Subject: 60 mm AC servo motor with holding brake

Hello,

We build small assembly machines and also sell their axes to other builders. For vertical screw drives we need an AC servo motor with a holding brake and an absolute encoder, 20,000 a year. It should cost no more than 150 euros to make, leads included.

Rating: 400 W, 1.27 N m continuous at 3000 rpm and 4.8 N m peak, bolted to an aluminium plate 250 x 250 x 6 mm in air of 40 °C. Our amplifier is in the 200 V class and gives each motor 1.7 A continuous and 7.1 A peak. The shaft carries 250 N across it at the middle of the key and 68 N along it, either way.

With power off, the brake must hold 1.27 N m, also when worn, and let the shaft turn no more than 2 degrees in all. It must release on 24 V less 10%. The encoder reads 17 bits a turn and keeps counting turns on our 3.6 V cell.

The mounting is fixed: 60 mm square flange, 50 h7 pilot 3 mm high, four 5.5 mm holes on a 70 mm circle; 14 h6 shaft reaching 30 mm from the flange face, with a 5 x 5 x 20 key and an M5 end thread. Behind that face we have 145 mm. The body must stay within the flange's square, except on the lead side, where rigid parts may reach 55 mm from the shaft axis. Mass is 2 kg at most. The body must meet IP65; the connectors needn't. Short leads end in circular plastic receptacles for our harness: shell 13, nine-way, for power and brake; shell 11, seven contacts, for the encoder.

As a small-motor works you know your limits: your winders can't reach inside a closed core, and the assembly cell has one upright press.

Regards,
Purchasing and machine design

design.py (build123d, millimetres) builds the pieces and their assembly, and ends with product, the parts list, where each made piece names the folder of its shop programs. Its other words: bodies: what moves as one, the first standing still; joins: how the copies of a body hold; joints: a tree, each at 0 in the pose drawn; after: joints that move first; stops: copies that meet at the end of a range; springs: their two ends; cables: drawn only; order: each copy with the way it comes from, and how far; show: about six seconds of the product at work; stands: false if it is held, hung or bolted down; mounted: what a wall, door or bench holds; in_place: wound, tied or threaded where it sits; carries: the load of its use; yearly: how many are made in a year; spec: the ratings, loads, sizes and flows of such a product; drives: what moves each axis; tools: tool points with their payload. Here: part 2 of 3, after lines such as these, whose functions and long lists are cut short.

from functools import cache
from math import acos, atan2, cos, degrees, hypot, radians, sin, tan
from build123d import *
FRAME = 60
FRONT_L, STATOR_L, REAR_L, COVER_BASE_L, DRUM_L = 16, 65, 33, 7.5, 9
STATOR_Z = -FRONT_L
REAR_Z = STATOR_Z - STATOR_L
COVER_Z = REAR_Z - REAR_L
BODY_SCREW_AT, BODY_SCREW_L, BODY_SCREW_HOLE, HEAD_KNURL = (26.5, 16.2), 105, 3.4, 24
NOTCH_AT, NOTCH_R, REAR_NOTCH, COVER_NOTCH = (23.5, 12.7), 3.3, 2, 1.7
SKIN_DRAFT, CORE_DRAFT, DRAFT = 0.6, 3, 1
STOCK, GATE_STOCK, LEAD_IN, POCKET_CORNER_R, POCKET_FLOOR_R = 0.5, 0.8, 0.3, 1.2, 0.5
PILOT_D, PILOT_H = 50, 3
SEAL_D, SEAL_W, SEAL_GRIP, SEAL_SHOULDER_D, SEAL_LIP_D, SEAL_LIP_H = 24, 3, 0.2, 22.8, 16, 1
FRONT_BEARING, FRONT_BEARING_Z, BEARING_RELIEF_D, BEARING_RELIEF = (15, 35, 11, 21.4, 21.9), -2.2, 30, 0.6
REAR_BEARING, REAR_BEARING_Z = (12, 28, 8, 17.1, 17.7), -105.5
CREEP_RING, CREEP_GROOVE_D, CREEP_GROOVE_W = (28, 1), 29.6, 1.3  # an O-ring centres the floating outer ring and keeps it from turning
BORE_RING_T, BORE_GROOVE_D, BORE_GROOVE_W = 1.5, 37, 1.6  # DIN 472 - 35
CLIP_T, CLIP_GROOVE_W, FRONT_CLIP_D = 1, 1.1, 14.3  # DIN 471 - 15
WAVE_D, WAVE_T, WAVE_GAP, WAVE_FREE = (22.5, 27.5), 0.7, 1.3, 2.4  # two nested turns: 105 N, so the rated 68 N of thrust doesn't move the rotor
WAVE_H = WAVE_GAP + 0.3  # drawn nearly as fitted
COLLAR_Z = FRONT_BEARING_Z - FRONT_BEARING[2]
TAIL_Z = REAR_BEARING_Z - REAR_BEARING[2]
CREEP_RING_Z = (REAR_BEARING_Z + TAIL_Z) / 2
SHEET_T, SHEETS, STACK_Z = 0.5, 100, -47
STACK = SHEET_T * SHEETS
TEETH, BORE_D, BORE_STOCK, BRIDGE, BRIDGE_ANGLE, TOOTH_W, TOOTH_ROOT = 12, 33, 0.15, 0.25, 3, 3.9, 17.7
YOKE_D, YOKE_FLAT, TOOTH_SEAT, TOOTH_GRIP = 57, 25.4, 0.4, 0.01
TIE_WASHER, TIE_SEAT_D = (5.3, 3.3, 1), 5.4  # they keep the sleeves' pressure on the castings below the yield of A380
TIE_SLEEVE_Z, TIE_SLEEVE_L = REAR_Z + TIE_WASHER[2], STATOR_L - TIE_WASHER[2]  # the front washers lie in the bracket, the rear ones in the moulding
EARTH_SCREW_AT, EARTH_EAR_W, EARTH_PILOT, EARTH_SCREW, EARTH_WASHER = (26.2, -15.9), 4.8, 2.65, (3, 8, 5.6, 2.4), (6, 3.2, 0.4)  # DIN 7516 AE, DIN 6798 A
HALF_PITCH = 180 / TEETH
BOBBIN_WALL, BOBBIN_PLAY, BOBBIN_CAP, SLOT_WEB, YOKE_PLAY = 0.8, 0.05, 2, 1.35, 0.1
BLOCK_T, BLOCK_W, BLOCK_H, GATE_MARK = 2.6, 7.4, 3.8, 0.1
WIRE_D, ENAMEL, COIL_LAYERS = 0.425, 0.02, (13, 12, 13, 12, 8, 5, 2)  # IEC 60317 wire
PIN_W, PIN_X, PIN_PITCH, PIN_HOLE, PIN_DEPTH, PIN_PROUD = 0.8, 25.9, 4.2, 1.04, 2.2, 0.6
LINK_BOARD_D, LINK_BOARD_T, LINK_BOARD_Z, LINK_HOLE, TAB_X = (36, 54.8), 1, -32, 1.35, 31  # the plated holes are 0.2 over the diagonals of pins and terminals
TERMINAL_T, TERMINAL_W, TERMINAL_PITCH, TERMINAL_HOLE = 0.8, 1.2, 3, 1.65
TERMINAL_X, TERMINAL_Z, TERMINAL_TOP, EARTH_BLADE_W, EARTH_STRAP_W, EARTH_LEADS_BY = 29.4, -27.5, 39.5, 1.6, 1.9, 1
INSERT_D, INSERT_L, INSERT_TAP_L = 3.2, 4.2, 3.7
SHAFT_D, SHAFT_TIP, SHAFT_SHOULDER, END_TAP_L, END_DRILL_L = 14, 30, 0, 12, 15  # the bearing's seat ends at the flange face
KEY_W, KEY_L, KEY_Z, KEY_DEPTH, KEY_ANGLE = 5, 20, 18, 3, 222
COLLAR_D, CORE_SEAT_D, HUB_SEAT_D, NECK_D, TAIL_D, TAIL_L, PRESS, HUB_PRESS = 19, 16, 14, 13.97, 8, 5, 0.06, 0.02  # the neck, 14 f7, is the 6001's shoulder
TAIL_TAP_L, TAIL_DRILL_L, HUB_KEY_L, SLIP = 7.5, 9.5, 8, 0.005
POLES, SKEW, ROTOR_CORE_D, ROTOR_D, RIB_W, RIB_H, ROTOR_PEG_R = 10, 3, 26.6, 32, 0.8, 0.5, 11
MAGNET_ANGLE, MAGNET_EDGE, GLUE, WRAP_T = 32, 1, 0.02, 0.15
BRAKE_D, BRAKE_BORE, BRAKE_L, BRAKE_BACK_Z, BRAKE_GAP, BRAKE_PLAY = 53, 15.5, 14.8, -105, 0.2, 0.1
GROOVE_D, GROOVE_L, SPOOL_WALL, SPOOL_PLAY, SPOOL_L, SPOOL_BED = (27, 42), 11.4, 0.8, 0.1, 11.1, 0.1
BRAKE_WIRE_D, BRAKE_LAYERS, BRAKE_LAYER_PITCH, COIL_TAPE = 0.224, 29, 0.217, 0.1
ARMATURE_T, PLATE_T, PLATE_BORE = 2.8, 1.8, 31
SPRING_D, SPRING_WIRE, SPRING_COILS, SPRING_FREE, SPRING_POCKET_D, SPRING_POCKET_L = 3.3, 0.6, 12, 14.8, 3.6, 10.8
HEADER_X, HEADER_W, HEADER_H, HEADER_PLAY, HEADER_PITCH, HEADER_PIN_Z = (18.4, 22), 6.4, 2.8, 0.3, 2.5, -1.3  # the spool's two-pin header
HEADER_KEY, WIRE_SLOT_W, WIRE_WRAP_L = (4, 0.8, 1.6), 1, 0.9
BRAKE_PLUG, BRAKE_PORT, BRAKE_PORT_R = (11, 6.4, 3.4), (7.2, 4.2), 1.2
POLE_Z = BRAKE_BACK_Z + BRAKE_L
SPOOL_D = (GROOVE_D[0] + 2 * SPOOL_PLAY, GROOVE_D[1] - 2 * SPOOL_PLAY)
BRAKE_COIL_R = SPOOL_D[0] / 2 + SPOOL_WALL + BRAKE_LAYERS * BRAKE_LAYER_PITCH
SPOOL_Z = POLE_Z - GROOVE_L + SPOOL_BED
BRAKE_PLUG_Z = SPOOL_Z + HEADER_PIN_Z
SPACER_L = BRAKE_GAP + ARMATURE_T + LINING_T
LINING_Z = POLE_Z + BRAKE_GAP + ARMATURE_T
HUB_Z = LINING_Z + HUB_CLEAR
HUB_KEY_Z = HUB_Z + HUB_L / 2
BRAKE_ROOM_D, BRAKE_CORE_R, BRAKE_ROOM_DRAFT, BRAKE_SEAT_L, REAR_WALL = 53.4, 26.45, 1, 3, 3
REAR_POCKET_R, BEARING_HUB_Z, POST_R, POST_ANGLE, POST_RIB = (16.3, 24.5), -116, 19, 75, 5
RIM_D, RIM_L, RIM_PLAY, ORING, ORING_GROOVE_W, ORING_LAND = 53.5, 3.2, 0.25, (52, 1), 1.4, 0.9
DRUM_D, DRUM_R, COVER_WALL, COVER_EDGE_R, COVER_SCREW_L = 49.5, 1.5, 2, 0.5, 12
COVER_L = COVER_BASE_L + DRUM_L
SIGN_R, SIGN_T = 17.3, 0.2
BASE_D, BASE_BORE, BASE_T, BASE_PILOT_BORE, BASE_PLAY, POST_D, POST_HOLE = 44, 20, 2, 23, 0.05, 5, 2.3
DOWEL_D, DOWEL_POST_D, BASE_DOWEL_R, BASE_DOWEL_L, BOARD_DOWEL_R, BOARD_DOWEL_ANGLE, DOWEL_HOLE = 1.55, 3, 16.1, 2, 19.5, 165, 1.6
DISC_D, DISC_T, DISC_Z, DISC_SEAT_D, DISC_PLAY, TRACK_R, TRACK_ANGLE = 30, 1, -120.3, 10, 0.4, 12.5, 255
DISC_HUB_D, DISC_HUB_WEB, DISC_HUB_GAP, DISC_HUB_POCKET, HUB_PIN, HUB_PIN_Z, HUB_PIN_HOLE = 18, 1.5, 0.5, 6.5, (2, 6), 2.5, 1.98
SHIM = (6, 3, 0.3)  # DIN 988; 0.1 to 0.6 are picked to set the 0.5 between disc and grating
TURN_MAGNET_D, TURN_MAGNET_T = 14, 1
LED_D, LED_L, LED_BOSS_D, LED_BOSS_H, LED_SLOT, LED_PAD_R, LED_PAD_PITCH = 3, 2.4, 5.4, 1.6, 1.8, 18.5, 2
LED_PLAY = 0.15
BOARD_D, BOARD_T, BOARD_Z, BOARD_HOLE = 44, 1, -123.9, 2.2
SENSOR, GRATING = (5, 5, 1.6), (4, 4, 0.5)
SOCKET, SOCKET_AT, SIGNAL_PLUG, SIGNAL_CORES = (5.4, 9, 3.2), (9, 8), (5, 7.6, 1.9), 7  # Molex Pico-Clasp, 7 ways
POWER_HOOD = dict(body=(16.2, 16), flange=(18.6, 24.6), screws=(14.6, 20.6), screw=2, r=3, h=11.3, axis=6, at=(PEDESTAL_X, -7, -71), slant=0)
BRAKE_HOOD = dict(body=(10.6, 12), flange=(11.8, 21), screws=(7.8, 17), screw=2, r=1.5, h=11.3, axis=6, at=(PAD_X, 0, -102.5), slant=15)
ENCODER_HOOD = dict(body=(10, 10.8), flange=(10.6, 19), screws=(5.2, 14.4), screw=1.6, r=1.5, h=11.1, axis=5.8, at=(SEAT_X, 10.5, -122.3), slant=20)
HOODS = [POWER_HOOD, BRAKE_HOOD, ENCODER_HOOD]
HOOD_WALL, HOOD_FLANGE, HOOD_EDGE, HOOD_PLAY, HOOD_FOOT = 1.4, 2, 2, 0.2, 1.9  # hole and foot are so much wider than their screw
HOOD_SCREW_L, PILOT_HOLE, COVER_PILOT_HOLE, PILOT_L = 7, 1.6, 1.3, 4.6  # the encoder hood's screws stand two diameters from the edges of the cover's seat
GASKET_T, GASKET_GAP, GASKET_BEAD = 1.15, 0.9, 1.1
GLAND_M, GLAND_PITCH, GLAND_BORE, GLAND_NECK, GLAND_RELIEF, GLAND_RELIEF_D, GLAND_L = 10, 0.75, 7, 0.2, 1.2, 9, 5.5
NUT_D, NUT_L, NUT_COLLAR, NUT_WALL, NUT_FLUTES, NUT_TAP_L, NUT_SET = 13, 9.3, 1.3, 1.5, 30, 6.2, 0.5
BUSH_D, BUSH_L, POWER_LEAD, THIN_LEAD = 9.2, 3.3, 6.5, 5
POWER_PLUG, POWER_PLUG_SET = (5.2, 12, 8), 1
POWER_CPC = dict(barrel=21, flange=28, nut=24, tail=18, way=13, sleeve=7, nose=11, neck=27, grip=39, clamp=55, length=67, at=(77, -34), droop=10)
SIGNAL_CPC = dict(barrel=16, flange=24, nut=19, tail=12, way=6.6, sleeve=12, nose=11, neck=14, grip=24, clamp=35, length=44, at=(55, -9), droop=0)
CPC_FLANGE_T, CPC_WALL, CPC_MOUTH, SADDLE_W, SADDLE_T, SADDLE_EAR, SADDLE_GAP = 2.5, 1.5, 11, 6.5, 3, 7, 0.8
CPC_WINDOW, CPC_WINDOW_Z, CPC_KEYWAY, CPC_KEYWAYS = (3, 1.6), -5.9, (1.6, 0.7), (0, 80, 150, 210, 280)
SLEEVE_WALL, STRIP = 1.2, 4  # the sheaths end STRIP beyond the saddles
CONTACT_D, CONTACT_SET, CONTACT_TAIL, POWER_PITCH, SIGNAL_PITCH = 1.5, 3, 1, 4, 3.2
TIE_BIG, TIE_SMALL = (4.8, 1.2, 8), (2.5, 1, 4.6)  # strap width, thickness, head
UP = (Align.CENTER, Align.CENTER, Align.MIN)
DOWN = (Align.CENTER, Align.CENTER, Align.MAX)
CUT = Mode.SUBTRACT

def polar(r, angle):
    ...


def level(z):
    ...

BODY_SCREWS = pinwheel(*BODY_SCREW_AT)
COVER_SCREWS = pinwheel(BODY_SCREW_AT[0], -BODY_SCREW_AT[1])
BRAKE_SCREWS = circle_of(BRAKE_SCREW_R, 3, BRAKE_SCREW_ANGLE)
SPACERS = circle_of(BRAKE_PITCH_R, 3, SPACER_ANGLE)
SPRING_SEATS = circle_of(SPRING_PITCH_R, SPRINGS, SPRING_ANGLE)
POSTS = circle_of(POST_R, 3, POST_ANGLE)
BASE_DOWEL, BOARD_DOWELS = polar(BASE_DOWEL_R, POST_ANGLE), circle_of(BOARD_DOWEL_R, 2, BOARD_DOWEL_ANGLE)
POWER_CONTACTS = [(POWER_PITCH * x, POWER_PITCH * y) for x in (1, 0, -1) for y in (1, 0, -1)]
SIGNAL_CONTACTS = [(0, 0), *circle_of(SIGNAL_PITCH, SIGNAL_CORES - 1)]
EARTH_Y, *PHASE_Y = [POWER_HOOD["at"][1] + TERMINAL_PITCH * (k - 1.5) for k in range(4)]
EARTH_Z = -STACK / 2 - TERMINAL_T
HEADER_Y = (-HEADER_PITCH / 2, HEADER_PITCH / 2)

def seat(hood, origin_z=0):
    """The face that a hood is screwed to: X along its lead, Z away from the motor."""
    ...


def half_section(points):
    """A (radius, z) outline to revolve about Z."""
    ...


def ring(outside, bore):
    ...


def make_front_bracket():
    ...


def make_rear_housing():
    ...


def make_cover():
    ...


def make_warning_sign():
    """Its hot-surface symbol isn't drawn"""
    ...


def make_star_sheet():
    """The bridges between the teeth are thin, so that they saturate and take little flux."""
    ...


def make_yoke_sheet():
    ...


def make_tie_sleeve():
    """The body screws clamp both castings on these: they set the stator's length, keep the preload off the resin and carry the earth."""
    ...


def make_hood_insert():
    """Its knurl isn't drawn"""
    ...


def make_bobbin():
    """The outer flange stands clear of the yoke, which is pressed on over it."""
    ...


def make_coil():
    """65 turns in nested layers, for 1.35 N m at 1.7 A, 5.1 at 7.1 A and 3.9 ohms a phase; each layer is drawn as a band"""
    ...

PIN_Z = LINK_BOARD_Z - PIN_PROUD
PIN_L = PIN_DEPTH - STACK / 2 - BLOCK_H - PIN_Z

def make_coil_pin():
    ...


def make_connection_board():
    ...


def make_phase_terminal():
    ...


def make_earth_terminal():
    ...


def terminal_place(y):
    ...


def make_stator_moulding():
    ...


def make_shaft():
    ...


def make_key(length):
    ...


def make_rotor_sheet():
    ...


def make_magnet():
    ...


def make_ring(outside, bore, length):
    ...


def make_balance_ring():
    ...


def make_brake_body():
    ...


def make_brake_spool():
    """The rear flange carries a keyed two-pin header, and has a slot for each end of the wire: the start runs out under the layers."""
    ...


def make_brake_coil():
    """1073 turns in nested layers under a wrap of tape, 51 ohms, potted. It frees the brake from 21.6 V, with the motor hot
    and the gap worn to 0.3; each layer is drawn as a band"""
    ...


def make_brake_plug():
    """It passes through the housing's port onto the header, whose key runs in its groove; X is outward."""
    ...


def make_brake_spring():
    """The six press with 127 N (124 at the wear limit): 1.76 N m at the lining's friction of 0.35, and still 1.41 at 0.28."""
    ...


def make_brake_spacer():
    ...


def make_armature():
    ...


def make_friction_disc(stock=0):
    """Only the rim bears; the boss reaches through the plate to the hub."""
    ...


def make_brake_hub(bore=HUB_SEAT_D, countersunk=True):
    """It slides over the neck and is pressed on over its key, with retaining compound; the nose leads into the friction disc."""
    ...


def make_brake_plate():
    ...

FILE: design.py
# ---------------------------------------------------------------- encoder

def make_encoder_base():
    """It stands on the bearing hub and holds the wave washer, the lamp and the board; +Z is toward the board."""
    pilot_l, height, pilot_r = TAIL_Z - WAVE_GAP - BEARING_HUB_Z, BEARING_HUB_Z - BOARD_Z, (REAR_BEARING[1] - BASE_PLAY) / 2
    with BuildPart() as base:
        revolve(half_section([(BASE_BORE / 2, 0), (BASE_PILOT_BORE / 2 - 0.1, 0), (BASE_PILOT_BORE / 2, -pilot_l), (pilot_r - LEAD_IN, -pilot_l),
                              (pilot_r, LEAD_IN - pilot_l), (pilot_r, 0), (BASE_D / 2, 0), (BASE_D / 2 - 0.1, BASE_T), (BASE_BORE / 2 + 0.1, BASE_T)]), Axis.Z)
        with Locations(*[(x, -y) for x, y in POSTS]):
            Cone(POST_D / 2 + 0.15, POST_D / 2, height, align=UP)
            Cone(POST_HOLE / 2 + 0.1, POST_HOLE / 2, height, align=UP, mode=CUT)
        with Locations((BASE_DOWEL[0], -BASE_DOWEL[1])):  # one dowel clocks it to the housing, two locate the board
            Cylinder(DOWEL_D / 2, BASE_DOWEL_L - LEAD_IN, align=DOWN)
            with Locations((0, 0, LEAD_IN - BASE_DOWEL_L)):
                Cone(DOWEL_D / 2 - LEAD_IN, DOWEL_D / 2, LEAD_IN, align=DOWN)
        with Locations(*[(x, -y) for x, y in BOARD_DOWELS]):
            Cone(DOWEL_POST_D / 2, DOWEL_POST_D / 2 - 0.2, height - LEAD_IN, align=UP)
            Cylinder(DOWEL_D / 2, height + BOARD_T, align=UP)
            with Locations((0, 0, height + BOARD_T)):
                Cone(DOWEL_D / 2, DOWEL_D / 2 - LEAD_IN, LEAD_IN, align=UP)
        with Locations(Rot(0, 0, -TRACK_ANGLE) * Pos(TRACK_R, 0, BASE_T + LED_BOSS_H)):
            Cone(LED_BOSS_D / 2, LED_BOSS_D / 2 - 0.1, BASE_T + LED_BOSS_H, align=DOWN)
            Hole((LED_D + LED_PLAY) / 2, LED_L)
            Box(LED_BOSS_D, LED_SLOT, LED_BOSS_H, align=(Align.MIN, Align.CENTER, Align.MAX), mode=CUT)
    return base.part


def disc_hub_levels():
    """From the hub's mouth: the floor of its bore, the screw's seat, the disc's seat, the end."""
    floor = TAIL_L - DISC_HUB_GAP + SHIM[2]
    disc = TAIL_Z - DISC_HUB_GAP - DISC_Z
    return floor, floor + DISC_HUB_WEB, disc, disc + DISC_T + TURN_MAGNET_T + LEAD_IN


def make_encoder_hub():
    """A wringing fit on the shaft's tail, clocked by its pin. The disc is centred on its tracks to 0.003 before its glue sets.
    The gap round the boss stays free of glue, so that the hot hub doesn't press on the bores of disc and magnet."""
    floor, web, disc, end = disc_hub_levels()
    c, seat_r = LEAD_IN, (DISC_SEAT_D - DISC_PLAY) / 2
    with BuildPart() as hub:
        revolve(half_section([
            (TAIL_D / 2 + c, 0), (DISC_HUB_D / 2, 0), (DISC_HUB_D / 2, disc),
            (seat_r, disc), (seat_r, end - c), (seat_r - c, end), (DISC_HUB_POCKET / 2, end), (DISC_HUB_POCKET / 2, web),
            (BODY_SCREW_HOLE / 2, web), (BODY_SCREW_HOLE / 2, floor), (TAIL_D / 2, floor), (TAIL_D / 2, c)]), Axis.Z)
        with Locations(Plane.YZ.offset(DISC_HUB_D / 2)), Locations((0, HUB_PIN_Z)):
            Hole(HUB_PIN_HOLE / 2, DISC_HUB_D / 2)
    return hub.part


def make_encoder_board():
    """+Z is toward the cover; the light sensor is underneath."""
    with BuildPart() as board:
        Cylinder(BOARD_D / 2, BOARD_T, align=UP)
        with Locations(*[(x, -y) for x, y in POSTS]):
            Hole(BOARD_HOLE / 2)
        with Locations(*[(x, -y) for x, y in BOARD_DOWELS]):
            Hole(DOWEL_HOLE / 2)
    return board.part


def make_dowel(d, length):
    with BuildPart() as dowel:
        Cylinder(d / 2, length, align=UP)
        chamfer(dowel.edges().filter_by(GeomType.CIRCLE), 0.1 * d)
    return dowel.part


def make_block(size):
    with BuildPart() as block:
        Box(*size, align=UP)
    return block.part


def make_lamp():
    with BuildPart() as lamp:
        Cylinder(LED_D / 2, LED_L, align=UP)
        fillet(lamp.edges().sort_by(Axis.Z)[-1], 0.6)
    return lamp.part


def make_signal_socket():
    with BuildPart() as socket:
        Box(*SOCKET, align=UP)
        with Locations((SIGNAL_PLUG[0] / 2 - 1, 0, SOCKET[2] / 2)):
            Box(*SIGNAL_PLUG, mode=CUT)
            Box(SIGNAL_PLUG[0], 2, SOCKET[2], align=UP, mode=CUT)  # keyway
    return socket.part


def make_signal_plug():
    with BuildPart() as plug:
        Box(*SIGNAL_PLUG)
        Box(SIGNAL_PLUG[0], 2, SOCKET[2] / 2, align=UP)
    return plug.part


# ---------------------------------------------------------------- lead outlets

def hood(size, stock=0):
    """An outlet hood; with stock, its gland neck is as moulded."""
    edge, axis = size["flange"][0] / 2, Plane((0, 0, size["axis"]), x_dir=(0, 1, 0), z_dir=(1, 0, 0))
    r, neck, tip = GLAND_M / 2, edge + GLAND_NECK, edge + GLAND_L
    thread = [(r + stock, neck), (r + stock / 3, tip)] if stock else [
        (r + 0.08, neck), (GLAND_RELIEF_D / 2, neck), (GLAND_RELIEF_D / 2, neck + GLAND_RELIEF), (r, neck + GLAND_RELIEF), (r, tip - 0.5), (r - 0.5, tip)]
    with BuildPart() as part:
        with BuildSketch():
            RectangleRounded(*size["flange"], HOOD_EDGE)
        extrude(amount=HOOD_FLANGE, taper=DRAFT)
        with BuildSketch():
            RectangleRounded(*size["body"], size["r"])
        extrude(amount=size["h"], taper=DRAFT)
        fillet(part.faces().sort_by(Axis.Z)[-1].edges(), 1)
        revolve(axis.location * half_section([(0, 0), (r + 0.08, 0), *thread, (0, tip)]), Axis(axis.origin, axis.z_dir))
        with BuildSketch():
            RectangleRounded(*[side - 2 * HOOD_WALL for side in size["body"]], max(size["r"] - HOOD_WALL, 0.5))
        extrude(amount=size["h"] - HOOD_WALL, taper=DRAFT, mode=CUT)
        with Locations(axis):
            Cone(GLAND_BORE / 2 - 0.2, GLAND_BORE / 2, tip, align=UP, mode=CUT)
        with GridLocations(*size["screws"], 2, 2):
            Cylinder((size["screw"] + HOOD_FOOT) / 2, GASKET_GAP, align=DOWN)  # the feet take the screws' force and set the gasket's squeeze
            Hole((size["screw"] + HOOD_PLAY) / 2, HOOD_FLANGE)
    return part.part


def make_power_hood():
    return hood(POWER_HOOD)


def make_brake_hood():
    return hood(BRAKE_HOOD)


def make_encoder_hood():
    return hood(ENCODER_HOOD)


def gasket(size):
    """Flat, with a bead round its opening that the hood squeezes"""
    opening = [side - 2 * HOOD_WALL for side in size["body"]]
    notch = [side - pitch + size["screw"] + HOOD_FOOT + 0.3 for side, pitch in zip(size["flange"], size["screws"])]
    with BuildPart() as part:
        with BuildSketch():
            RectangleRounded(*size["flange"], HOOD_EDGE)
        extrude(amount=GASKET_GAP)
        with BuildSketch():
            RectangleRounded(*[side + 2 * GASKET_BEAD for side in opening], 0.5 + GASKET_BEAD)
        extrude(amount=GASKET_T)
        with BuildSketch():
            RectangleRounded(*opening, 0.5)
            with GridLocations(*size["flange"], 2, 2):  # corners are left out for the hood's feet
                RectangleRounded(*notch, HOOD_EDGE)
        extrude(amount=GASKET_T, mode=CUT)
    return part.part


def make_power_gasket():
    return gasket(POWER_HOOD)


def make_brake_gasket():
    return gasket(BRAKE_HOOD)


def make_encoder_gasket():
    return gasket(ENCODER_HOOD)


def make_gland_nut(tapped=True):
    with BuildPart() as nut:
        Cone(NUT_D / 2, NUT_D / 2 - 0.1, NUT_L - NUT_COLLAR, align=UP)
        with PolarLocations(NUT_D / 2, NUT_FLUTES):
            Cone(0.35, 0.45, NUT_L - NUT_COLLAR, align=UP, mode=CUT)
        with Locations((0, 0, NUT_L)):
            Cone(NUT_D / 2 - 0.6, NUT_D / 2 - 0.9, NUT_COLLAR, align=DOWN)
        Hole(GLAND_BORE / 2)
        core_r = (GLAND_M - GLAND_PITCH) / 2
        Cone(core_r + 0.03, core_r - 0.05, NUT_L - NUT_WALL, align=UP, mode=CUT)
        if tapped:
            Hole(GLAND_M / 2, NUT_TAP_L)
    return nut.part


def make_power_bush():
    return make_ring(BUSH_D, POWER_LEAD, BUSH_L)


def make_lead_bush():
    return make_ring(BUSH_D, THIN_LEAD, BUSH_L)


def make_power_plug():
    """Keyed by the earth blade, whose slot lies across the phases' and out of their row."""
    middle = POWER_HOOD["at"][1]
    slots = [((0, middle - y), TERMINAL_W, TERMINAL_T) for y in PHASE_Y] + [((EARTH_Z + TERMINAL_T / 2 - TERMINAL_Z, middle - EARTH_Y), TERMINAL_T, EARTH_BLADE_W)]
    with BuildPart() as plug:
        with Locations((POWER_PLUG_SET, 0)):
            Box(*POWER_PLUG, align=UP)
        for at, along, across in slots:
            with Locations(at):
                Box(along, across, POWER_PLUG[2] - 0.8, align=UP, mode=CUT)
        chamfer([edge for mouth in plug.faces().sort_by(Axis.Z)[0].inner_wires() for edge in mouth.edges()], LEAD_IN)
    return plug.part

# ---------------------------------------------------------------- bought parts

def make_receptacle(size, contacts):
    """Mouth at z = 0; the coupling thread is drawn as rings"""
    r = size["barrel"] / 2
    with BuildPart() as shell:
        Cylinder(r, size["neck"], align=DOWN)
        with Locations(*[(0, 0, -0.8 - 3.2 * k) for k in range(3)]):
            Cone(r + 0.8, r + 0.5, 1.5, align=DOWN)
        with BuildSketch(level(-size["nose"])):
            Circle(size["flange"] / 2)
            Rectangle(size["flange"] - 3, size["flange"] + 1, mode=Mode.INTERSECT)
        extrude(amount=-CPC_FLANGE_T)
        Hole(r - CPC_WALL, CPC_MOUTH)
        with Locations(*[Rot(0, 0, angle) * Pos(r - CPC_WALL, 0) for angle in CPC_KEYWAYS]):
            Box(2 * CPC_KEYWAY[1], CPC_KEYWAY[0], CPC_MOUTH, align=DOWN, mode=CUT)
        with Locations(Rot(0, 0, -40) * Pos(r + CPC_WALL / 2, 0, CPC_WINDOW_Z)):  # the coupling ring's detent
            Box(2 * CPC_WALL, *CPC_WINDOW, mode=CUT)
        with Locations(*contacts):
            Hole(CONTACT_D / 2)
    return shell.part


def saddle_screws(size):
    return [(way * (size["tail"] / 2 + 2), -size["clamp"] - SADDLE_W / 2) for way in (1, -1)]


def make_backshell(size):
    nut, tail, clamp = size["nut"] / 2, size["tail"] / 2, -size["clamp"]
    with BuildPart() as shell:
        revolve(half_section([(nut - 3, -size["neck"]), (nut + 0.3, -size["neck"]), (nut + 0.3, -size["neck"] - 1.5), (nut - 0.6, -size["neck"] - 1.5),
                              (nut - 0.6, -size["grip"]), (tail, clamp), (tail, -size["length"]), (tail - CPC_WALL, -size["length"]), (tail - CPC_WALL, clamp)]), Axis.Z)
        with Locations(level(-size["neck"] - 1)), PolarLocations(nut - 1, 8, 22.5):  # grip ribs
            Cylinder(1.2, size["grip"] - size["neck"] - 2.3, align=DOWN)
            with Locations((0, 0, size["neck"] + 2.3 - size["grip"])):
                Cone(0.5, 1.2, 0.8, align=DOWN)
        with Locations((0, 0, clamp)):
            Box(FRAME, FRAME, SADDLE_W, align=(Align.MIN, Align.CENTER, Align.MAX), mode=CUT)
        with BuildSketch(Plane.YZ), Locations((0, clamp - SADDLE_W / 2)):
            SlotCenterToCenter(size["tail"] + 4, SADDLE_W - 0.5)
        extrude(amount=-SADDLE_EAR)
        with Locations((0, 0, clamp)):
            Cylinder(size["way"] / 2, SADDLE_W, align=DOWN, mode=CUT)
        with Locations(Plane.YZ), Locations(*saddle_screws(size)):
            Hole(2.2 / 2)
    return shell.part


def make_saddle(size):
    """As tightened: it squeezes the sleeved leads and still stands off the backshell's ears."""
    with BuildPart() as saddle:
        with Locations((0, 0, -size["clamp"] - SADDLE_W / 2)):
            Cylinder(size["tail"] / 2 + 0.5, SADDLE_W - 0.2)
        with BuildSketch(Plane.YZ), Locations((0, -size["clamp"] - SADDLE_W / 2)):
            SlotCenterToCenter(size["tail"] + 4, SADDLE_W - 0.5)
        extrude(amount=SADDLE_GAP + SADDLE_T)
        split(bisect_by=Plane.YZ.offset(SADDLE_GAP))
        Cylinder(size["way"] / 2, size["length"], align=DOWN, mode=CUT)
        with Locations(Plane.YZ.offset(SADDLE_GAP + SADDLE_T)), Locations(*saddle_screws(size)):
            Hole(3 / 2, SADDLE_T)
            Cylinder(2.9, size["tail"], align=UP, mode=CUT)
    return saddle.part


def make_contact(size):
    with BuildPart() as contact:
        Cylinder(CONTACT_D / 2, size["neck"] + CONTACT_TAIL - CONTACT_SET, align=DOWN)
        fillet(contact.edges().sort_by(Axis.Z)[-1], 0.6)
    return contact.part


def bundle(leads, more):
    """The outline of a strap round circles (x, y, diameter) that are listed anticlockwise."""
    touches = []
    for (x0, y0, d0), (x1, y1, d1) in zip(leads, leads[1:] + leads[:1]):
        side = degrees(atan2(y1 - y0, x1 - x0) - acos((d0 - d1) / 2 / hypot(x1 - x0, y1 - y0)))
        touches += [Vector(x0, y0) + polar(d0 / 2 + more, side), Vector(x1, y1) + polar(d1 / 2 + more, side)]
    with BuildSketch() as outline:
        with BuildLine():
            for start, end, following in zip(touches[::2], touches[1::2], touches[2::2] + touches[:1]):
                Line(start, end)
                TangentArc(end, following, tangent=end - start)
        make_face()
    return outline.sketch


def make_lead_sleeve(size, leads):
    """Shrunk and glued on the sheaths' ends, it fills the clamp."""
    with BuildPart() as sleeve:
        with BuildSketch(level(STRIP - size["clamp"])):
            add(bundle(leads, SLEEVE_WALL) if len(leads) > 1 else ring(leads[0][2] + 2 * SLEEVE_WALL, leads[0][2]))
            for x, y, d in leads:
                with Locations((x, y)):
                    Circle(d / 2, mode=CUT)
        extrude(amount=size["clamp"] - STRIP - size["length"] - size["sleeve"])
    return sleeve.part


def make_tie(size, leads):
    """A cable tie drawn tight, its head on the first of the leads."""
    width, thick, head = size
    with BuildPart() as tie:
        extrude(bundle(leads, thick), width / 2, both=True)
        with Locations((leads[0][0], leads[0][1] + leads[0][2] / 2 + 0.35 * head + 0.3)):
            Box(head, 0.7 * head, head)
            with Locations((0, 0.35 * head)):
                Box(2 * thick, head / 2, width, mode=CUT)
        extrude(bundle(leads, 0), head, both=True, mode=CUT)
    return tie.part


def make_bearing_ring(outside, bore, width):
    """Half of a sealed ball bearing"""
    with BuildPart() as race:
        extrude(ring(outside, bore), width)
        chamfer(race.edges().filter_by(GeomType.CIRCLE), LEAD_IN)
    return race.part


def make_lip_seal():
    r, rim, top = SHAFT_D / 2 - 0.1, (SEAL_D + SEAL_GRIP) / 2, SEAL_W + SEAL_LIP_H
    with BuildPart() as seal:
        revolve(half_section([(rim, 0), (rim, SEAL_W), (SEAL_LIP_D / 2 + 0.3, SEAL_W), (SEAL_LIP_D / 2, top), (r, top), (r + 0.4, SEAL_W - 0.5),
                              (r, 1), (r + 0.5, 0.3), (r + 1.3, 0.3), (r + 1.5, SEAL_W - 1), (SEAL_D / 2 - 1.2, SEAL_W - 1), (SEAL_D / 2 - 1.2, 0)]), Axis.Z)
    return seal.part


def make_circlip(groove_d, width, thick):
    """DIN 471 on a shaft; with a negative width, DIN 472 in a bore."""
    r, lug = groove_d / 2, groove_d / 2 + 0.8 * width
    with BuildPart() as clip:
        with BuildSketch():
            Circle(max(r, r + width))
            Circle(min(r, r + width), mode=CUT)
            with Locations(*[polar(lug, way * 140 / lug) for way in (1, -1)]):
                Circle(0.75 * abs(width))
                Circle(0.35 * abs(width), mode=CUT)
            with Locations((r, 0)):
                Rectangle(r, 1.4, mode=CUT)
        extrude(amount=thick)
    return clip.part


def make_wave_washer():
    """Its two nested turns are drawn as one"""
    def wave(d, lift):
        rise = (WAVE_H - WAVE_T) / 2
        return Edge.make_spline([Vector(*polar(d / 2, a), lift + rise * (1 + cos(radians(3 * a)))) for a in range(0, 360, 15)], periodic=True)
    edges = [wave(WAVE_D[0], 0), wave(WAVE_D[1], 0), wave(WAVE_D[1], WAVE_T), wave(WAVE_D[0], WAVE_T)]
    with BuildPart() as washer:
        add(Solid(Shell([Face.make_surface_from_curves(a, b) for a, b in zip(edges, edges[1:] + edges[:1])])))
    return washer.part


def make_o_ring(size):
    with BuildPart() as o_ring:
        Torus(sum(size) / 2, size[1] / 2)
    return o_ring.part


def make_screw(d, length, head_d, head_h, key=0, crown=0.3, knurl=0):
    """With key, a hexagon socket; without, a cross recess."""
    with BuildPart() as screw:
        Cylinder(head_d / 2, head_h, align=UP)
        fillet(screw.edges().sort_by(Axis.Z)[-1], crown)
        Cylinder(d / 2, length, align=DOWN)
        chamfer(screw.edges().sort_by(Axis.Z)[0], 0.12 * d)
        with BuildSketch(level(head_h)):
            if key:
                RegularPolygon(key / 2, 6, major_radius=False)
            else:
                Rectangle(d, d / 4)
                Rectangle(d / 4, d)
        extrude(amount=-0.55 * head_h, mode=CUT)
        if knurl:
            with BuildSketch(), PolarLocations(head_d / 2, knurl):
                RegularPolygon(0.15, 4)
            extrude(amount=head_h - 2 * crown, mode=CUT)
    return screw.part


# ---------------------------------------------------------------- places

MOTOR = Pos(0, 0, FRAME / 2) * Location(Plane.YZ)
STATOR = MOTOR * Pos(0, 0, STACK_Z)
ROTOR = MOTOR * Rot(0, 0, KEY_ANGLE)
FLIP = Rot(180, 0, 0)
ROWS = [ROTOR * Pos(0, 0, STACK_Z), ROTOR * Pos(0, 0, STACK_Z) * Rot(0, 0, SKEW) * FLIP]
TOOTH = [STATOR * Rot(0, 0, 2 * HALF_PITCH * k) for k in range(TEETH)]
BOARD = MOTOR * Pos(0, 0, BOARD_Z) * FLIP
EARTH = STATOR * Pos(*EARTH_SCREW_AT, EARTH_Z)
HEADER = MOTOR * Pos(HEADER_X[1], 0, BRAKE_PLUG_Z)
DISC_HUB = ROTOR * Pos(0, 0, TAIL_Z - DISC_HUB_GAP) * FLIP
TRACK = MOTOR * Rot(0, 0, TRACK_ANGLE)
SEATS = [MOTOR * seat(size).location for size in HOODS]
GLANDS = [place * Pos(size["flange"][0] / 2, 0, GASKET_GAP + size["axis"]) * Location(Plane.YZ) for place, size in zip(SEATS, HOODS)]
POWER_END, SIGNAL_END = [MOTOR * Pos(size["at"][0], -FRAME / 2, size["at"][1]) * Rot(size["droop"], 0, 0) * Pos(0, size["flange"] / 2, size["nose"])
                         for size in (POWER_CPC, SIGNAL_CPC)]
STATOR_PINS = [place * Pos(PIN_X, way * PIN_PITCH / 2, PIN_Z) for place in TOOTH for way in (-1, 1)]
HEADER_PINS = [HEADER * Pos(PIN_L - PIN_DEPTH, y, 0) * Rot(0, -90, 0) for y in HEADER_Y]
BUSH_Z = (GLAND_L + NUT_SET + NUT_L - NUT_WALL - BUSH_L) / 2

# Where power, brake and encoder lead pass the two ties:
BIG_TIE, SMALL_TIE = POWER_END * Pos(0, 0, 2 - POWER_CPC["length"]), MOTOR * Pos(68, 6, -123) * Rot(71, 40, 49)
OUTWARD, HOMEWARD = [(-22, 29), (-18, 24.7), (-24, 23.5)], [(2.6, 0), (-3.3, 0), (-16, -8)]
AT_TURN = [(0, 0), (0, 5.8)]
LEAD_STEP = 5  # between the points of a lead's curve

if __name__ == "__main__":
    star, yoke, rotor_sheet = make_star_sheet(), make_yoke_sheet(), make_rotor_sheet()
    bobbin, coil, pin, phase = make_bobbin(), make_coil(), make_coil_pin(), make_phase_terminal()
    magnet, balance, spring, spacer = make_magnet(), make_balance_ring(), make_brake_spring(), make_brake_spacer()
    nut, bush, power_contact, signal_contact = make_gland_nut(), make_lead_bush(), make_contact(POWER_CPC), make_contact(SIGNAL_CPC)
    body_screw, cover_screw, brake_screw = make_screw(3, BODY_SCREW_L, 5.5, 3, 2.5, knurl=HEAD_KNURL), make_screw(2.5, COVER_SCREW_L, 4.5, 1.85, 2), make_screw(2.5, 6, 4.5, 2.5, 2)
    plate_screw, board_screw = make_screw(2.5, 12, 4.7, 1.3, 1.5, 1), make_screw(2, 14, 4, 1.6, crown=0.8)
    hood_screw, saddle_screw = make_screw(BRAKE_HOOD["screw"], HOOD_SCREW_L, 3.8, 1.6, crown=0.8), make_screw(2.9, 9.5, 5.6, 2.1, crown=1.2)
    encoder_screw = make_screw(ENCODER_HOOD["screw"], HOOD_SCREW_L, 3, 1.3, crown=0.6)
    sleeve, tie_washer, insert, power_screw = make_tie_sleeve(), make_ring(*TIE_WASHER), make_hood_insert(), make_screw(2, 6, 4, 1.6, crown=0.8)
    hood_spots = [[place * spot for spot in GridLocations(*size["screws"], 2, 2)] for place, size in zip(SEATS, HOODS)]
    key_x = SHAFT_D / 2 - KEY_DEPTH

    assembly = Compound(children=[
        MOTOR * make_front_bracket(),  # Front bracket
        STATOR * make_stator_moulding(),  # Stator moulding
        MOTOR * Pos(0, 0, REAR_Z) * make_rear_housing(),  # Rear housing
        MOTOR * Pos(0, 0, COVER_Z - COVER_L - SIGN_T) * make_warning_sign(),  # Warning sign
        MOTOR * Pos(0, 0, COVER_Z) * make_cover(),  # Cover
        *[MOTOR * Pos(x, y, COVER_Z + REAR_NOTCH) * FLIP * body_screw for x, y in BODY_SCREWS],  # Body screw
        *[MOTOR * Pos(x, y, COVER_Z - COVER_BASE_L) * FLIP * cover_screw for x, y in COVER_SCREWS],  # Cover screw
        MOTOR * Pos(0, 0, COVER_Z - ORING_LAND - ORING_GROOVE_W / 2) * make_o_ring(ORING),  # Cover O-ring

        *[STATOR * Pos(0, 0, k * SHEET_T - STACK / 2) * star for k in range(SHEETS)],  # Star sheet
        *[STATOR * Pos(0, 0, k * SHEET_T - STACK / 2) * yoke for k in range(SHEETS)],  # Yoke sheet
        *[MOTOR * Pos(x, y, TIE_SLEEVE_Z) * sleeve for x, y in BODY_SCREWS],  # Tie sleeve
        *[MOTOR * Pos(x, y, z) * tie_washer for z in (STATOR_Z, REAR_Z) for x, y in BODY_SCREWS],  # Tie washer
        *[place * bobbin for place in TOOTH],  # Bobbin
        *[place * coil for place in TOOTH],  # Coil
        *[place * pin for place in STATOR_PINS + HEADER_PINS],  # Coil pin
        STATOR * Pos(0, 0, LINK_BOARD_Z) * make_connection_board(),  # Connection board
        *[STATOR * terminal_place(y) * phase for y in PHASE_Y],  # Phase terminal
        EARTH * make_earth_terminal(),  # Earth terminal
        EARTH * FLIP * make_ring(*EARTH_WASHER),  # Toothed washer
        EARTH * FLIP * Pos(0, 0, EARTH_WASHER[2]) * make_screw(*EARTH_SCREW, crown=1.2),  # Earth screw
        *[spot * insert for spot in hood_spots[0]],  # Hood insert

        ROTOR * make_shaft(),  # Shaft
        ROTOR * Pos(key_x, 0, KEY_Z) * make_key(KEY_L),  # Output key
        *[row * Pos(0, 0, k * SHEET_T) * rotor_sheet for row in ROWS for k in range(SHEETS // 2)],  # Rotor sheet
        *[row * Rot(0, 0, 360 * (k + 0.5) / POLES) * magnet for row in ROWS for k in range(POLES)],  # Magnet
        ROWS[0] * Pos(0, 0, -STACK / 2) * make_ring(ROTOR_D + 2 * WRAP_T, ROTOR_D, STACK),  # Magnet wrap
        *[row * Pos(0, 0, STACK / 2) * balance for row in ROWS],  # Balance ring

        MOTOR * Pos(0, 0, PILOT_H - SEAL_W) * make_lip_seal(),  # Lip seal
        MOTOR * Pos(0, 0, COLLAR_Z) * make_bearing_ring(FRONT_BEARING[1], FRONT_BEARING[4], FRONT_BEARING[2]),  # Front bearing outer
        ROTOR * Pos(0, 0, COLLAR_Z) * make_bearing_ring(FRONT_BEARING[3], FRONT_BEARING[0], FRONT_BEARING[2]),  # Front bearing inner
        MOTOR * Pos(0, 0, COLLAR_Z - BORE_RING_T) * make_circlip(BORE_GROOVE_D, -3, BORE_RING_T),  # Bore circlip
        ROTOR * Pos(0, 0, FRONT_BEARING_Z) * make_circlip(FRONT_CLIP_D, 2.2, CLIP_T),  # Shaft circlip
        MOTOR * Pos(0, 0, TAIL_Z) * make_bearing_ring(REAR_BEARING[1], REAR_BEARING[4], REAR_BEARING[2]),  # Rear bearing outer
        ROTOR * Pos(0, 0, TAIL_Z) * make_bearing_ring(REAR_BEARING[3], REAR_BEARING[0], REAR_BEARING[2]),  # Rear bearing inner
        MOTOR * Pos(0, 0, TAIL_Z - (WAVE_GAP + WAVE_H) / 2) * make_wave_washer(),  # Wave washer
        MOTOR * Pos(0, 0, CREEP_RING_Z) * make_o_ring(CREEP_RING),  # Bearing O-ring

        MOTOR * Pos(0, 0, BRAKE_BACK_Z) * make_brake_body(),  # Brake body
        MOTOR * Pos(0, 0, SPOOL_Z) * make_brake_spool(),  # Brake spool
        MOTOR * Pos(0, 0, SPOOL_Z + SPOOL_WALL) * make_brake_coil(),  # Brake coil
        HEADER * Pos(WIRE_WRAP_L, 0, 0) * make_brake_plug(),  # Brake plug
        *[MOTOR * Pos(x, y, POLE_Z - SPRING_POCKET_L) * spring for x, y in SPRING_SEATS],  # Brake spring
        MOTOR * Pos(0, 0, POLE_Z + BRAKE_GAP) * make_armature(),  # Armature
        ROTOR * Pos(0, 0, LINING_Z) * make_friction_disc(),  # Friction disc
        *[MOTOR * Pos(x, y, POLE_Z) * spacer for x, y in SPACERS],  # Brake spacer
        MOTOR * Pos(0, 0, POLE_Z + SPACER_L) * make_brake_plate(),  # Brake plate
        *[MOTOR * Pos(x, y, POLE_Z + SPACER_L + PLATE_T) * plate_screw for x, y in SPACERS],  # Plate screw
        *[MOTOR * Pos(x, y, BRAKE_BACK_Z - REAR_WALL) * FLIP * brake_screw for x, y in BRAKE_SCREWS],  # Brake screw
        ROTOR * Pos(0, 0, HUB_Z) * make_brake_hub(),  # Brake hub
        ROTOR * Pos(key_x, 0, HUB_KEY_Z) * make_key(HUB_KEY_L),  # Hub key

        MOTOR * Pos(0, 0, BEARING_HUB_Z) * FLIP * make_encoder_base(),  # Encoder base
        TRACK * Pos(TRACK_R, 0, BEARING_HUB_Z - BASE_T - LED_BOSS_H + LED_L) * FLIP * make_lamp(),  # Encoder LED
        DISC_HUB * make_encoder_hub(),  # Encoder hub
        DISC_HUB * Pos(DISC_HUB_D / 2, 0, HUB_PIN_Z) * Rot(0, -90, 0) * make_dowel(*HUB_PIN),  # Hub pin
        ROTOR * Pos(0, 0, TAIL_Z - TAIL_L) * FLIP * make_ring(*SHIM),  # Encoder shim
        ROTOR * Pos(0, 0, DISC_Z) * FLIP * make_ring(DISC_D, DISC_SEAT_D, DISC_T),  # Code disc
        ROTOR * Pos(0, 0, DISC_Z - DISC_T) * FLIP * make_ring(TURN_MAGNET_D, DISC_SEAT_D, TURN_MAGNET_T),  # Turn magnet
        ROTOR * Pos(0, 0, TAIL_Z - TAIL_L - SHIM[2] - DISC_HUB_WEB) * FLIP * make_screw(3, 8, 5.7, 1.65, 2, 1.2),  # Hub screw
        BOARD * make_encoder_board(),  # Encoder board
        TRACK * Pos(TRACK_R, 0, BOARD_Z) * make_block(SENSOR),  # Light sensor
        TRACK * Pos(TRACK_R, 0, BOARD_Z + SENSOR[2]) * make_block(GRATING),  # Grating
        BOARD * Pos(SOCKET_AT[0], -SOCKET_AT[1], BOARD_T) * make_signal_socket(),  # Signal socket
        BOARD * Pos(SOCKET_AT[0] + SIGNAL_PLUG[0] / 2 - 1, -SOCKET_AT[1], BOARD_T + SOCKET[2] / 2) * make_signal_plug(),  # Signal plug
        *[BOARD * Pos(x, -y, BOARD_T) * board_screw for x, y in POSTS],  # Board screw

        SEATS[0] * Pos(0, 0, GASKET_GAP) * make_power_hood(),  # Power hood
        SEATS[1] * Pos(0, 0, GASKET_GAP) * make_brake_hood(),  # Brake hood
        SEATS[2] * Pos(0, 0, GASKET_GAP) * make_encoder_hood(),  # Encoder hood
        SEATS[0] * make_power_gasket(),  # Power gasket
        SEATS[1] * make_brake_gasket(),  # Brake gasket
        SEATS[2] * make_encoder_gasket(),  # Encoder gasket
        *[spot * Pos(0, 0, GASKET_GAP + HOOD_FLANGE) * power_screw for spot in hood_spots[0]],  # Power hood screw
        *[spot * Pos(0, 0, GASKET_GAP + HOOD_FLANGE) * hood_screw for spot in hood_spots[1]],  # Hood screw
        *[spot * Pos(0, 0, GASKET_GAP + HOOD_FLANGE) * encoder_screw for spot in hood_spots[2]],  # Encoder hood screw
        *[place * Pos(0, 0, NUT_SET) * nut for place in GLANDS],  # Gland nut
        GLANDS[0] * Pos(0, 0, BUSH_Z) * make_power_bush(),  # Power bush
        *[place * Pos(0, 0, BUSH_Z) * bush for place in GLANDS[1:]],  # Lead bush
        SEATS[0] * Pos(STACK_Z + TERMINAL_Z - POWER_HOOD["at"][2], 0, 0) * make_power_plug(),  # Power plug

        POWER_END * make_receptacle(POWER_CPC, POWER_CONTACTS),  # Power receptacle
        POWER_END * make_backshell(POWER_CPC),  # Power backshell
        POWER_END * make_saddle(POWER_CPC),  # Power saddle
        *[POWER_END * Pos(x, y, -CONTACT_SET) * power_contact for x, y in POWER_CONTACTS],  # Power contact
        SIGNAL_END * make_receptacle(SIGNAL_CPC, SIGNAL_CONTACTS),  # Signal receptacle
        SIGNAL_END * make_backshell(SIGNAL_CPC),  # Signal backshell
        SIGNAL_END * make_saddle(SIGNAL_CPC),  # Signal saddle
        *[SIGNAL_END * Pos(x, y, -CONTACT_SET) * signal_contact for x, y in SIGNAL_CONTACTS],  # Signal contact
        *[end * Pos(SADDLE_GAP + SADDLE_T, y, z) * Rot(0, 90, 0) * saddle_screw for end, size in ((POWER_END, POWER_CPC), (SIGNAL_END, SIGNAL_CPC)) for y, z in saddle_screws(size)],  # Saddle screw
        POWER_END * make_lead_sleeve(POWER_CPC, [(*HOMEWARD[0], POWER_LEAD), (*HOMEWARD[1], THIN_LEAD)]),  # Power sleeve
        SIGNAL_END * make_lead_sleeve(SIGNAL_CPC, [(0, 0, THIN_LEAD)]),  # Signal sleeve
        BIG_TIE * make_tie(TIE_BIG, [(*OUTWARD[0], POWER_LEAD), (*OUTWARD[2], THIN_LEAD), (*HOMEWARD[2], THIN_LEAD), (0, 0, POWER_CPC["tail"])]),  # Large cable tie
        SMALL_TIE * Rot(0, 0, 180) * make_tie(TIE_SMALL, [(-x, -y, d) for (x, y), d in zip(AT_TURN, (POWER_LEAD, THIN_LEAD))]),  # Small cable tie
    ])


# ---------------------------------------------------------------- product

def copies(name, count, first=1):
    return [f"{name}-{k}" for k in range(first, first + count)]


def point(place, *at):
    return [round(v, 3) for v in (place * Pos(*at)).position]


def heading(place, *way):
    return [round(v, 4) for v in ((place * Pos(*way)).position - place.position).normalized()]


def via(place, at, way):
    return ["stator", point(place, *at), heading(place, *way)]


def cable(d, finish, *through):
    return {"d": d, "finish": finish, "through": list(through)}


def sheathed(d, start, *runs):
    """A lead. Each run is one smooth curve through free points of the motor's frame to the next place that holds it."""
    through = [start]
    for *free, held in runs:
        _, at, way = through[-1]
        curve = Edge.make_spline([Vector(p) for p in (at, *[point(MOTOR, *spot) for spot in free], held[1])], [Vector(way), Vector(held[2])], scale=False)
        count = round(curve.length / LEAD_STEP) if free else 1
        through += [via(Pos(curve @ (k / count)), (0, 0, 0), curve % (k / count)) for k in range(1, count)] + [held]
    return cable(d, "black rubber", *through)


def fan_out(place, size, lead, d, colours, contacts, bow=None):
    """A lead's cores inside a backshell, from the end of the sheath to the contacts. With bow, the first is longer and would part last."""
    middle = sum(x for x, _ in contacts) / len(contacts)
    return [cable(d, f"{colour} plastic", via(place, (lead[0] + 0.4 * (x - middle), lead[1] + 0.4 * y, STRIP - size["clamp"]), AHEAD),
                  *([via(place, (*bow, -size["grip"]), AHEAD)] if bow and colour == colours[0] else []),
                  via(place, (x, y, -size["neck"] - CONTACT_TAIL), AHEAD)) for colour, (x, y) in zip(colours, contacts)]


def sleeve_end(place, size, lead):
    return via(place, (*lead, -size["length"] - size["sleeve"]), AHEAD)


def put(names, way, travel=0, **more):
    return {"put": [names] if isinstance(names, str) else names, "from": way, "travel": travel, **more}


def first(*names):
    return {"put": list(names)}


def group(name, *steps):
    return {"group": name, "steps": list(steps)}


def stacked(sheets, way):
    return [first(sheets[0]), *[put(sheet, way, 2) for sheet in sheets[1:]]]


def made(name, material, finish, **more):
    return {name: {"folder": name.lower().replace(" ", "_"), "material": material, "finish": finish, **more}}


def bought(name, what, material, finish, **more):
    return {name: {"bought": what, "material": material, "finish": finish, **more}}

def gland_thread(size):
    edge = size["flange"][0] / 2
    return [{"male": True, "d": GLAND_M, "pitch": GLAND_PITCH, "from": [edge + GLAND_NECK + GLAND_RELIEF, 0, size["axis"]], "to": [edge + GLAND_L, 0, size["axis"]]}]


def outlet(k, name, bush, screws):
    """Bush and nut go on the hood, then gasket, hood and screws on the motor."""
    along = heading(GLANDS[k], 0, 0, 1)
    return [group(f"{name} outlet", first(f"{name} hood-1"), put(bush, along, 10), put(f"Gland nut-{k + 1}", along, 15)),
            put(f"{name} gasket-1", SIDE, 15), put(f"@{name} outlet", SIDE, 20), put(screws, SIDE, 20)]


FRONT, REAR, SIDE = [1, 0, 0], [-1, 0, 0], [0, 1, 0]
AHEAD, BACK = (0, 0, 1), (0, 0, -1)
AXIS = point(MOTOR, 0, 0, 0)
STARS, YOKES = copies("Star sheet", SHEETS), copies("Yoke sheet", SHEETS)
SLEEVES, INSERTS = copies("Tie sleeve", 4), copies("Hood insert", 4)
TIE_WASHERS = copies("Tie washer", 8)  # four in front, four at the rear
BRAKE_PINS = copies("Coil pin", 2, 2 * TEETH + 1)
CORES = [copies("Rotor sheet", SHEETS // 2), copies("Rotor sheet", SHEETS // 2, SHEETS // 2 + 1)]
MAGNETS = [copies("Magnet", POLES), copies("Magnet", POLES, POLES + 1)]
BEARING_GRADE = "2RZ C3, seals and grease for 150 C"  # C3 for the m5 seats
POWER_UNIT = "AMP CPC free-hanging receptacle connector, shell 13, 9 pins, 600 V 13 A, with cable clamp"
SIGNAL_UNIT = "AMP CPC free-hanging receptacle connector, shell 11, 7 pins fitted, with cable clamp"
BLACK, SILVER = "#232224 plastic", "aluminium"
POWER_COLOURS, SIGNAL_COLOURS = ("green", "black", "white", "red"), ("red", "black", "brown", "blue", "pink", "purple", "green")
POWER_CORE, BRAKE_CORE, SIGNAL_CORE = 1.4, 0.8, 0.6

# Rails, all from the amplifier's cabinet, which also holds the stop circuit and the brake relay with its varistor:
#   U, V, W  200 V, 1.7 A rated, 7.1 A peak: power receptacle - power lead - power plug - phase terminals - connection board - pins - 12 coils in star
#   earth    power receptacle - power lead - power plug - earth terminal - earth screw - yoke - four tie sleeves and their washers, clamped to both castings by the body screws
#   brake    24 V, 0.47 A cold, 0.33 A hot: power receptacle - brake lead - brake plug - the spool's two pins - brake coil
#   encoder  5 V, 0.15 A, 3.6 V battery, RS-485 pair, shield: signal receptacle - encoder lead - signal plug - encoder board - LED and sensors;
#            the board reports its temperature, and the amplifier stops the motor above 100 C
LEADS = [
    sheathed(POWER_LEAD, via(GLANDS[0], (0, 0, 2), AHEAD), [via(GLANDS[0], (0, 0, 10), AHEAD)],
             [(40.5, -7.5, -44.5), (45.5, -6.5, -32.5), (59.5, -1.5, -25.5), (73.5, 5.5, -31.5), (77.5, 12, -43.5), (72, 17, -55.5), (61, 19.5, -64.5),
              via(BIG_TIE, (*OUTWARD[0], 0), BACK)],
             [(52.5, 25.5, -93.5), (51.5, 27, -103), (53.5, 24.5, -114), (60, 16, -122.5), via(SMALL_TIE, (*AT_TURN[0], 0), AHEAD)],
             [(74.5, -1, -117.5), (78.5, -4.5, -108), sleeve_end(POWER_END, POWER_CPC, HOMEWARD[0])],
             [via(POWER_END, (*HOMEWARD[0], STRIP - POWER_CPC["clamp"]), AHEAD)]),
    sheathed(THIN_LEAD, via(GLANDS[1], (0, 0, 2), AHEAD), [via(GLANDS[1], (0, 0, 10), AHEAD)],
             [(36.5, 9.5, -74.5), (33, 5, -53), (40.5, 1, -43), (56, 3, -40.5), (66, 9, -50.5), (65, 13, -63), via(BIG_TIE, (*OUTWARD[1], 0), BACK)],
             [(57, 22.5, -96), (54.5, 20.5, -109), (58, 13, -117.5), via(SMALL_TIE, (*AT_TURN[1], 0), AHEAD)],
             [(69.5, -1.5, -114), (73, -5, -103.5), sleeve_end(POWER_END, POWER_CPC, HOMEWARD[1])],
             [via(POWER_END, (*HOMEWARD[1], STRIP - POWER_CPC["clamp"]), AHEAD)]),
    sheathed(THIN_LEAD, via(GLANDS[2], (0, 0, 2), AHEAD), [via(GLANDS[2], (0, 0, 10), AHEAD)],
             [(38, 19.5, -90), (37.5, 15.5, -71.5), (34, 13, -59), (34, 5.5, -43), (46.5, -1.5, -35.5), (61.5, -1.5, -41.5), (65, 6, -58), (54.5, 14, -73),
              via(BIG_TIE, (*OUTWARD[2], 0), BACK)],
             [(50, 20.5, -97), (49, 20, -106), (53, 8.5, -118.5), (60.5, -6, -115), (63.5, -11, -105.5), via(BIG_TIE, (*HOMEWARD[2], 0), AHEAD)],
             [sleeve_end(SIGNAL_END, SIGNAL_CPC, (0, 0))], [via(SIGNAL_END, (0, 0, STRIP - SIGNAL_CPC["clamp"]), AHEAD)]),
]
PLUG_FACE = STACK_Z + TERMINAL_Z + POWER_PLUG_SET + POWER_PLUG[0] / 2
POWER_CORES = [cable(POWER_CORE, f"{colour} plastic", via(GLANDS[0], (1.5 * (1.5 - k), 0, 2), BACK), via(GLANDS[0], (1.5 * (1.5 - k), 0, -2), BACK),
                     via(MOTOR, (TERMINAL_TOP, y, PLUG_FACE), BACK))
               for k, (y, colour) in enumerate(zip([EARTH_Y, *PHASE_Y], POWER_COLOURS))]
BRAKE_CORES = [cable(BRAKE_CORE, "yellow plastic", via(HEADER, (WIRE_WRAP_L + BRAKE_PLUG[0], y, 0), (1, 0, 0)), via(GLANDS[1], (-0.4 * y, 0, -2), AHEAD),
                     via(GLANDS[1], (-0.4 * y, 0, 2), AHEAD)) for y in HEADER_Y]
# The winding's ends run through the flange's slots, and are wrapped and soldered round the roots of the pins before the coil goes into its body
BRAKE_ENDS = [cable(BRAKE_WIRE_D, "copper", via(MOTOR, (r, y, SPOOL_Z + SPOOL_WALL), (1, 0, -1)), via(MOTOR, (r + 0.6, y, SPOOL_Z + SPOOL_WALL / 2), (1, 0, 0)),
                    via(HEADER, (0, y, SPOOL_WALL / 2 - HEADER_PIN_Z), (1, 0, 0)), via(HEADER, (WIRE_WRAP_L / 2, y, PIN_W / 2), BACK))
              for r, y in zip((SPOOL_D[0] / 2 + SPOOL_WALL + BRAKE_WIRE_D, BRAKE_COIL_R - BRAKE_WIRE_D), HEADER_Y)]
SIGNAL_WIRES = [cable(SIGNAL_CORE, f"{colour} plastic", via(GLANDS[2], (-0.65 * k, 0, 2), BACK), via(SEATS[2], (0, -0.65 * k, 1), BACK),
                      via(SEATS[2], (0, -0.65 * k, -6), BACK),
                      via(MOTOR, (SOCKET_AT[0] + 11, SOCKET_AT[1] + 1 + 0.8 * k, BOARD_Z - BOARD_T - SOCKET[2] / 2), (-1, -0.2, 0)),
                      via(MOTOR, (SOCKET_AT[0] + SIGNAL_PLUG[0] - 1, SOCKET_AT[1] + k, BOARD_Z - BOARD_T - SOCKET[2] / 2), (-1, 0, 0)))
                for k, colour in zip(range(-3, 4), SIGNAL_COLOURS)]
CRIMPED_ENDS = [
    *fan_out(POWER_END, POWER_CPC, HOMEWARD[0], POWER_CORE, POWER_COLOURS, [POWER_CONTACTS[k] for k in (4, 0, 1, 2)], bow=(0, 7.2)),
    *fan_out(POWER_END, POWER_CPC, HOMEWARD[1], BRAKE_CORE, ("yellow", "yellow"), POWER_CONTACTS[6::2]),
    *fan_out(SIGNAL_END, SIGNAL_CPC, (0, 0), SIGNAL_CORE, SIGNAL_COLOURS, SIGNAL_CONTACTS)]
LED_WIRES = [cable(0.4, "tin", via(TRACK, (TRACK_R + LED_D / 2 - 0.1, way * 0.45, BEARING_HUB_Z - BASE_T - 0.5), (1, 0, 0)),
                   via(TRACK, (TRACK_R + LED_BOSS_D / 2 + 0.5, way * 0.45, BEARING_HUB_Z - BASE_T - 0.5), (1, 0, 0)),
                   via(TRACK, (LED_PAD_R, way * LED_PAD_PITCH / 2, BOARD_Z), BACK)) for way in (-1, 1)]
COIL_ENDS = [cable(WIRE_D, "copper", *[via(place, (x, way * PIN_PITCH / 2, -STACK / 2 - BLOCK_H - 0.5), (1, 0, 0)) for x in (YOKE_FLAT - BOBBIN_WALL, PIN_X - PIN_W / 2)])
             for place in TOOTH for way in (-1, 1)]

product = {
    "name": "AC servo motor, 60 mm, 400 W, with holding brake and absolute encoder",
    "yearly": 20000,
    "pieces": {
        **made("Front bracket", "aluminium A380", SILVER),
        **made("Rear housing", "aluminium A380", SILVER),
        **made("Stator moulding", "bakelite", "#2e2b2b plastic"),
        **made("Cover", "PBT-GF30 V0", "#2e2c30 plastic"),
        **made("Star sheet", "electrical steel M400-50A", "steel"),
        **made("Yoke sheet", "electrical steel M400-50A", "steel"),
        **made("Rotor sheet", "electrical steel M400-50A", "steel"),
        **made("Tie sleeve", "brass C260", "tin"),
        **made("Bobbin", "PPS-GF40", "#b9a57a plastic"),
        **made("Coil pin", "brass C260", "tin"),
        **made("Connection board", "FR4", "green plastic"),
        **made("Phase terminal", "brass C260", "tin"),
        **made("Earth terminal", "brass C260", "tin"),
        **made("Shaft", "alloy steel 42CrMo4", "steel"),
        **made("Balance ring", "sintered bronze", "bronze"),
        **made("Brake body", "sintered steel", "steel"),
        **made("Brake spool", "PPS-GF40", "#b9a57a plastic"),
        **made("Brake spring", "spring steel", "steel"),
        **made("Armature", "steel DC01", "steel"),
        **made("Friction disc", "bakelite", "#6b5236 plastic"),
        **made("Brake spacer", "stainless steel 304", "stainless steel"),
        **made("Brake plate", "steel DC01", "steel"),
        **made("Brake hub", "sintered steel", "steel"),
        **made("Encoder base", "PPS-GF40", BLACK),
        **made("Encoder hub", "aluminium 6061-T6", SILVER),
        **made("Encoder board", "FR4", "green plastic"),
        **made("Power hood", "PBT-GF30 V0", BLACK, threads=gland_thread(POWER_HOOD)),
        **made("Brake hood", "PBT-GF30 V0", BLACK, threads=gland_thread(BRAKE_HOOD)),
        **made("Encoder hood", "PBT-GF30 V0", BLACK, threads=gland_thread(ENCODER_HOOD)),
        **made("Gland nut", "PBT-GF30 V0", BLACK, threads=[{"male": False, "d": GLAND_M, "pitch": GLAND_PITCH, "from": [0, 0, 0], "to": [0, 0, NUT_TAP_L]}]),
        **made("Power gasket", "rubber FKM", "black rubber"),
        **made("Brake gasket", "rubber FKM", "black rubber"),
        **made("Encoder gasket", "rubber FKM", "black rubber"),
        **made("Power bush", "rubber NBR", "black rubber"),
        **made("Lead bush", "rubber NBR", "black rubber"),
        **bought("Body screw", f"socket-head motor tie screw, M3, {BODY_SCREW_L} long, class 10.9", "steel", "blackened steel",
                 threads=[{"male": True, "d": 3, "pitch": 0.5, "from": [0, 0, 18 - BODY_SCREW_L], "to": [0, 0, -BODY_SCREW_L]}]),
        **bought("Cover screw", f"cheese head screw ISO 14580, M2.5, {COVER_SCREW_L} long", "steel", "blackened steel",  # its six-lobed socket is drawn as a hexagon
                 threads=[{"male": True, "d": 2.5, "pitch": 0.45, "from": [0, 0, 0], "to": [0, 0, -COVER_SCREW_L]}]),
        "Brake screw": {"bought": "ISO4762 M2.5x6"},
        "Plate screw": {"bought": "ISO7380 M2.5x12"},
        **bought("Earth screw", "thread-cutting pan head screw DIN 7516 AE M3x8", "steel", "zinc steel",
                 threads=[{"male": True, "d": EARTH_SCREW[0], "pitch": -0.5, "from": [0, 0, 0], "to": [0, 0, -EARTH_SCREW[1]]}]),
        **bought("Hood insert", "knurled brass insert for moulding in, M2, closed end", "brass", "brass",
                 threads=[{"male": False, "d": 2, "pitch": 0.4, "from": [0, 0, 0], "to": [0, 0, -INSERT_TAP_L]}]),
        "Power hood screw": {"bought": "ISO7045 M2x6", "finish": "blackened steel"},
        "Hub pin": {"bought": f"ISO2338 {HUB_PIN[0]}x{HUB_PIN[1]}"},
        "Bearing O-ring": {"bought": f"ORING {CREEP_RING[0]}x{CREEP_RING[1]}", "material": "rubber FKM"},
        "Hub screw": {"bought": "ISO7380 M3x8"},
        "Board screw": {"bought": "ISO7045 M2x14"},
        "Hood screw": {"bought": f"TAPPING {BRAKE_HOOD['screw']}x{HOOD_SCREW_L}", "finish": "blackened steel"},
        "Encoder hood screw": {"bought": f"TAPPING {ENCODER_HOOD['screw']}x{HOOD_SCREW_L}", "finish": "blackened steel"},
        "Saddle screw": {"bought": "TAPPING 2.9x9.5", "finish": "zinc steel"},
        "Cover O-ring": {"bought": f"ORING {ORING[0]}x{ORING[1]}", "material": "rubber FKM"},
        "Front bearing outer": {"bought": "BEARING 6202", "grade": BEARING_GRADE},
        "Front bearing inner": {"bought": "BEARING 6202", "grade": BEARING_GRADE},
        "Rear bearing outer": {"bought": "BEARING 6001", "grade": BEARING_GRADE},
        "Rear bearing inner": {"bought": "BEARING 6001", "grade": BEARING_GRADE},
        **bought("Output key", "parallel key DIN 6885 A 5x5x20", "steel C45", "blackened steel"),
        **bought("Hub key", "parallel key DIN 6885 A 5x5x8", "steel C45", "steel"),
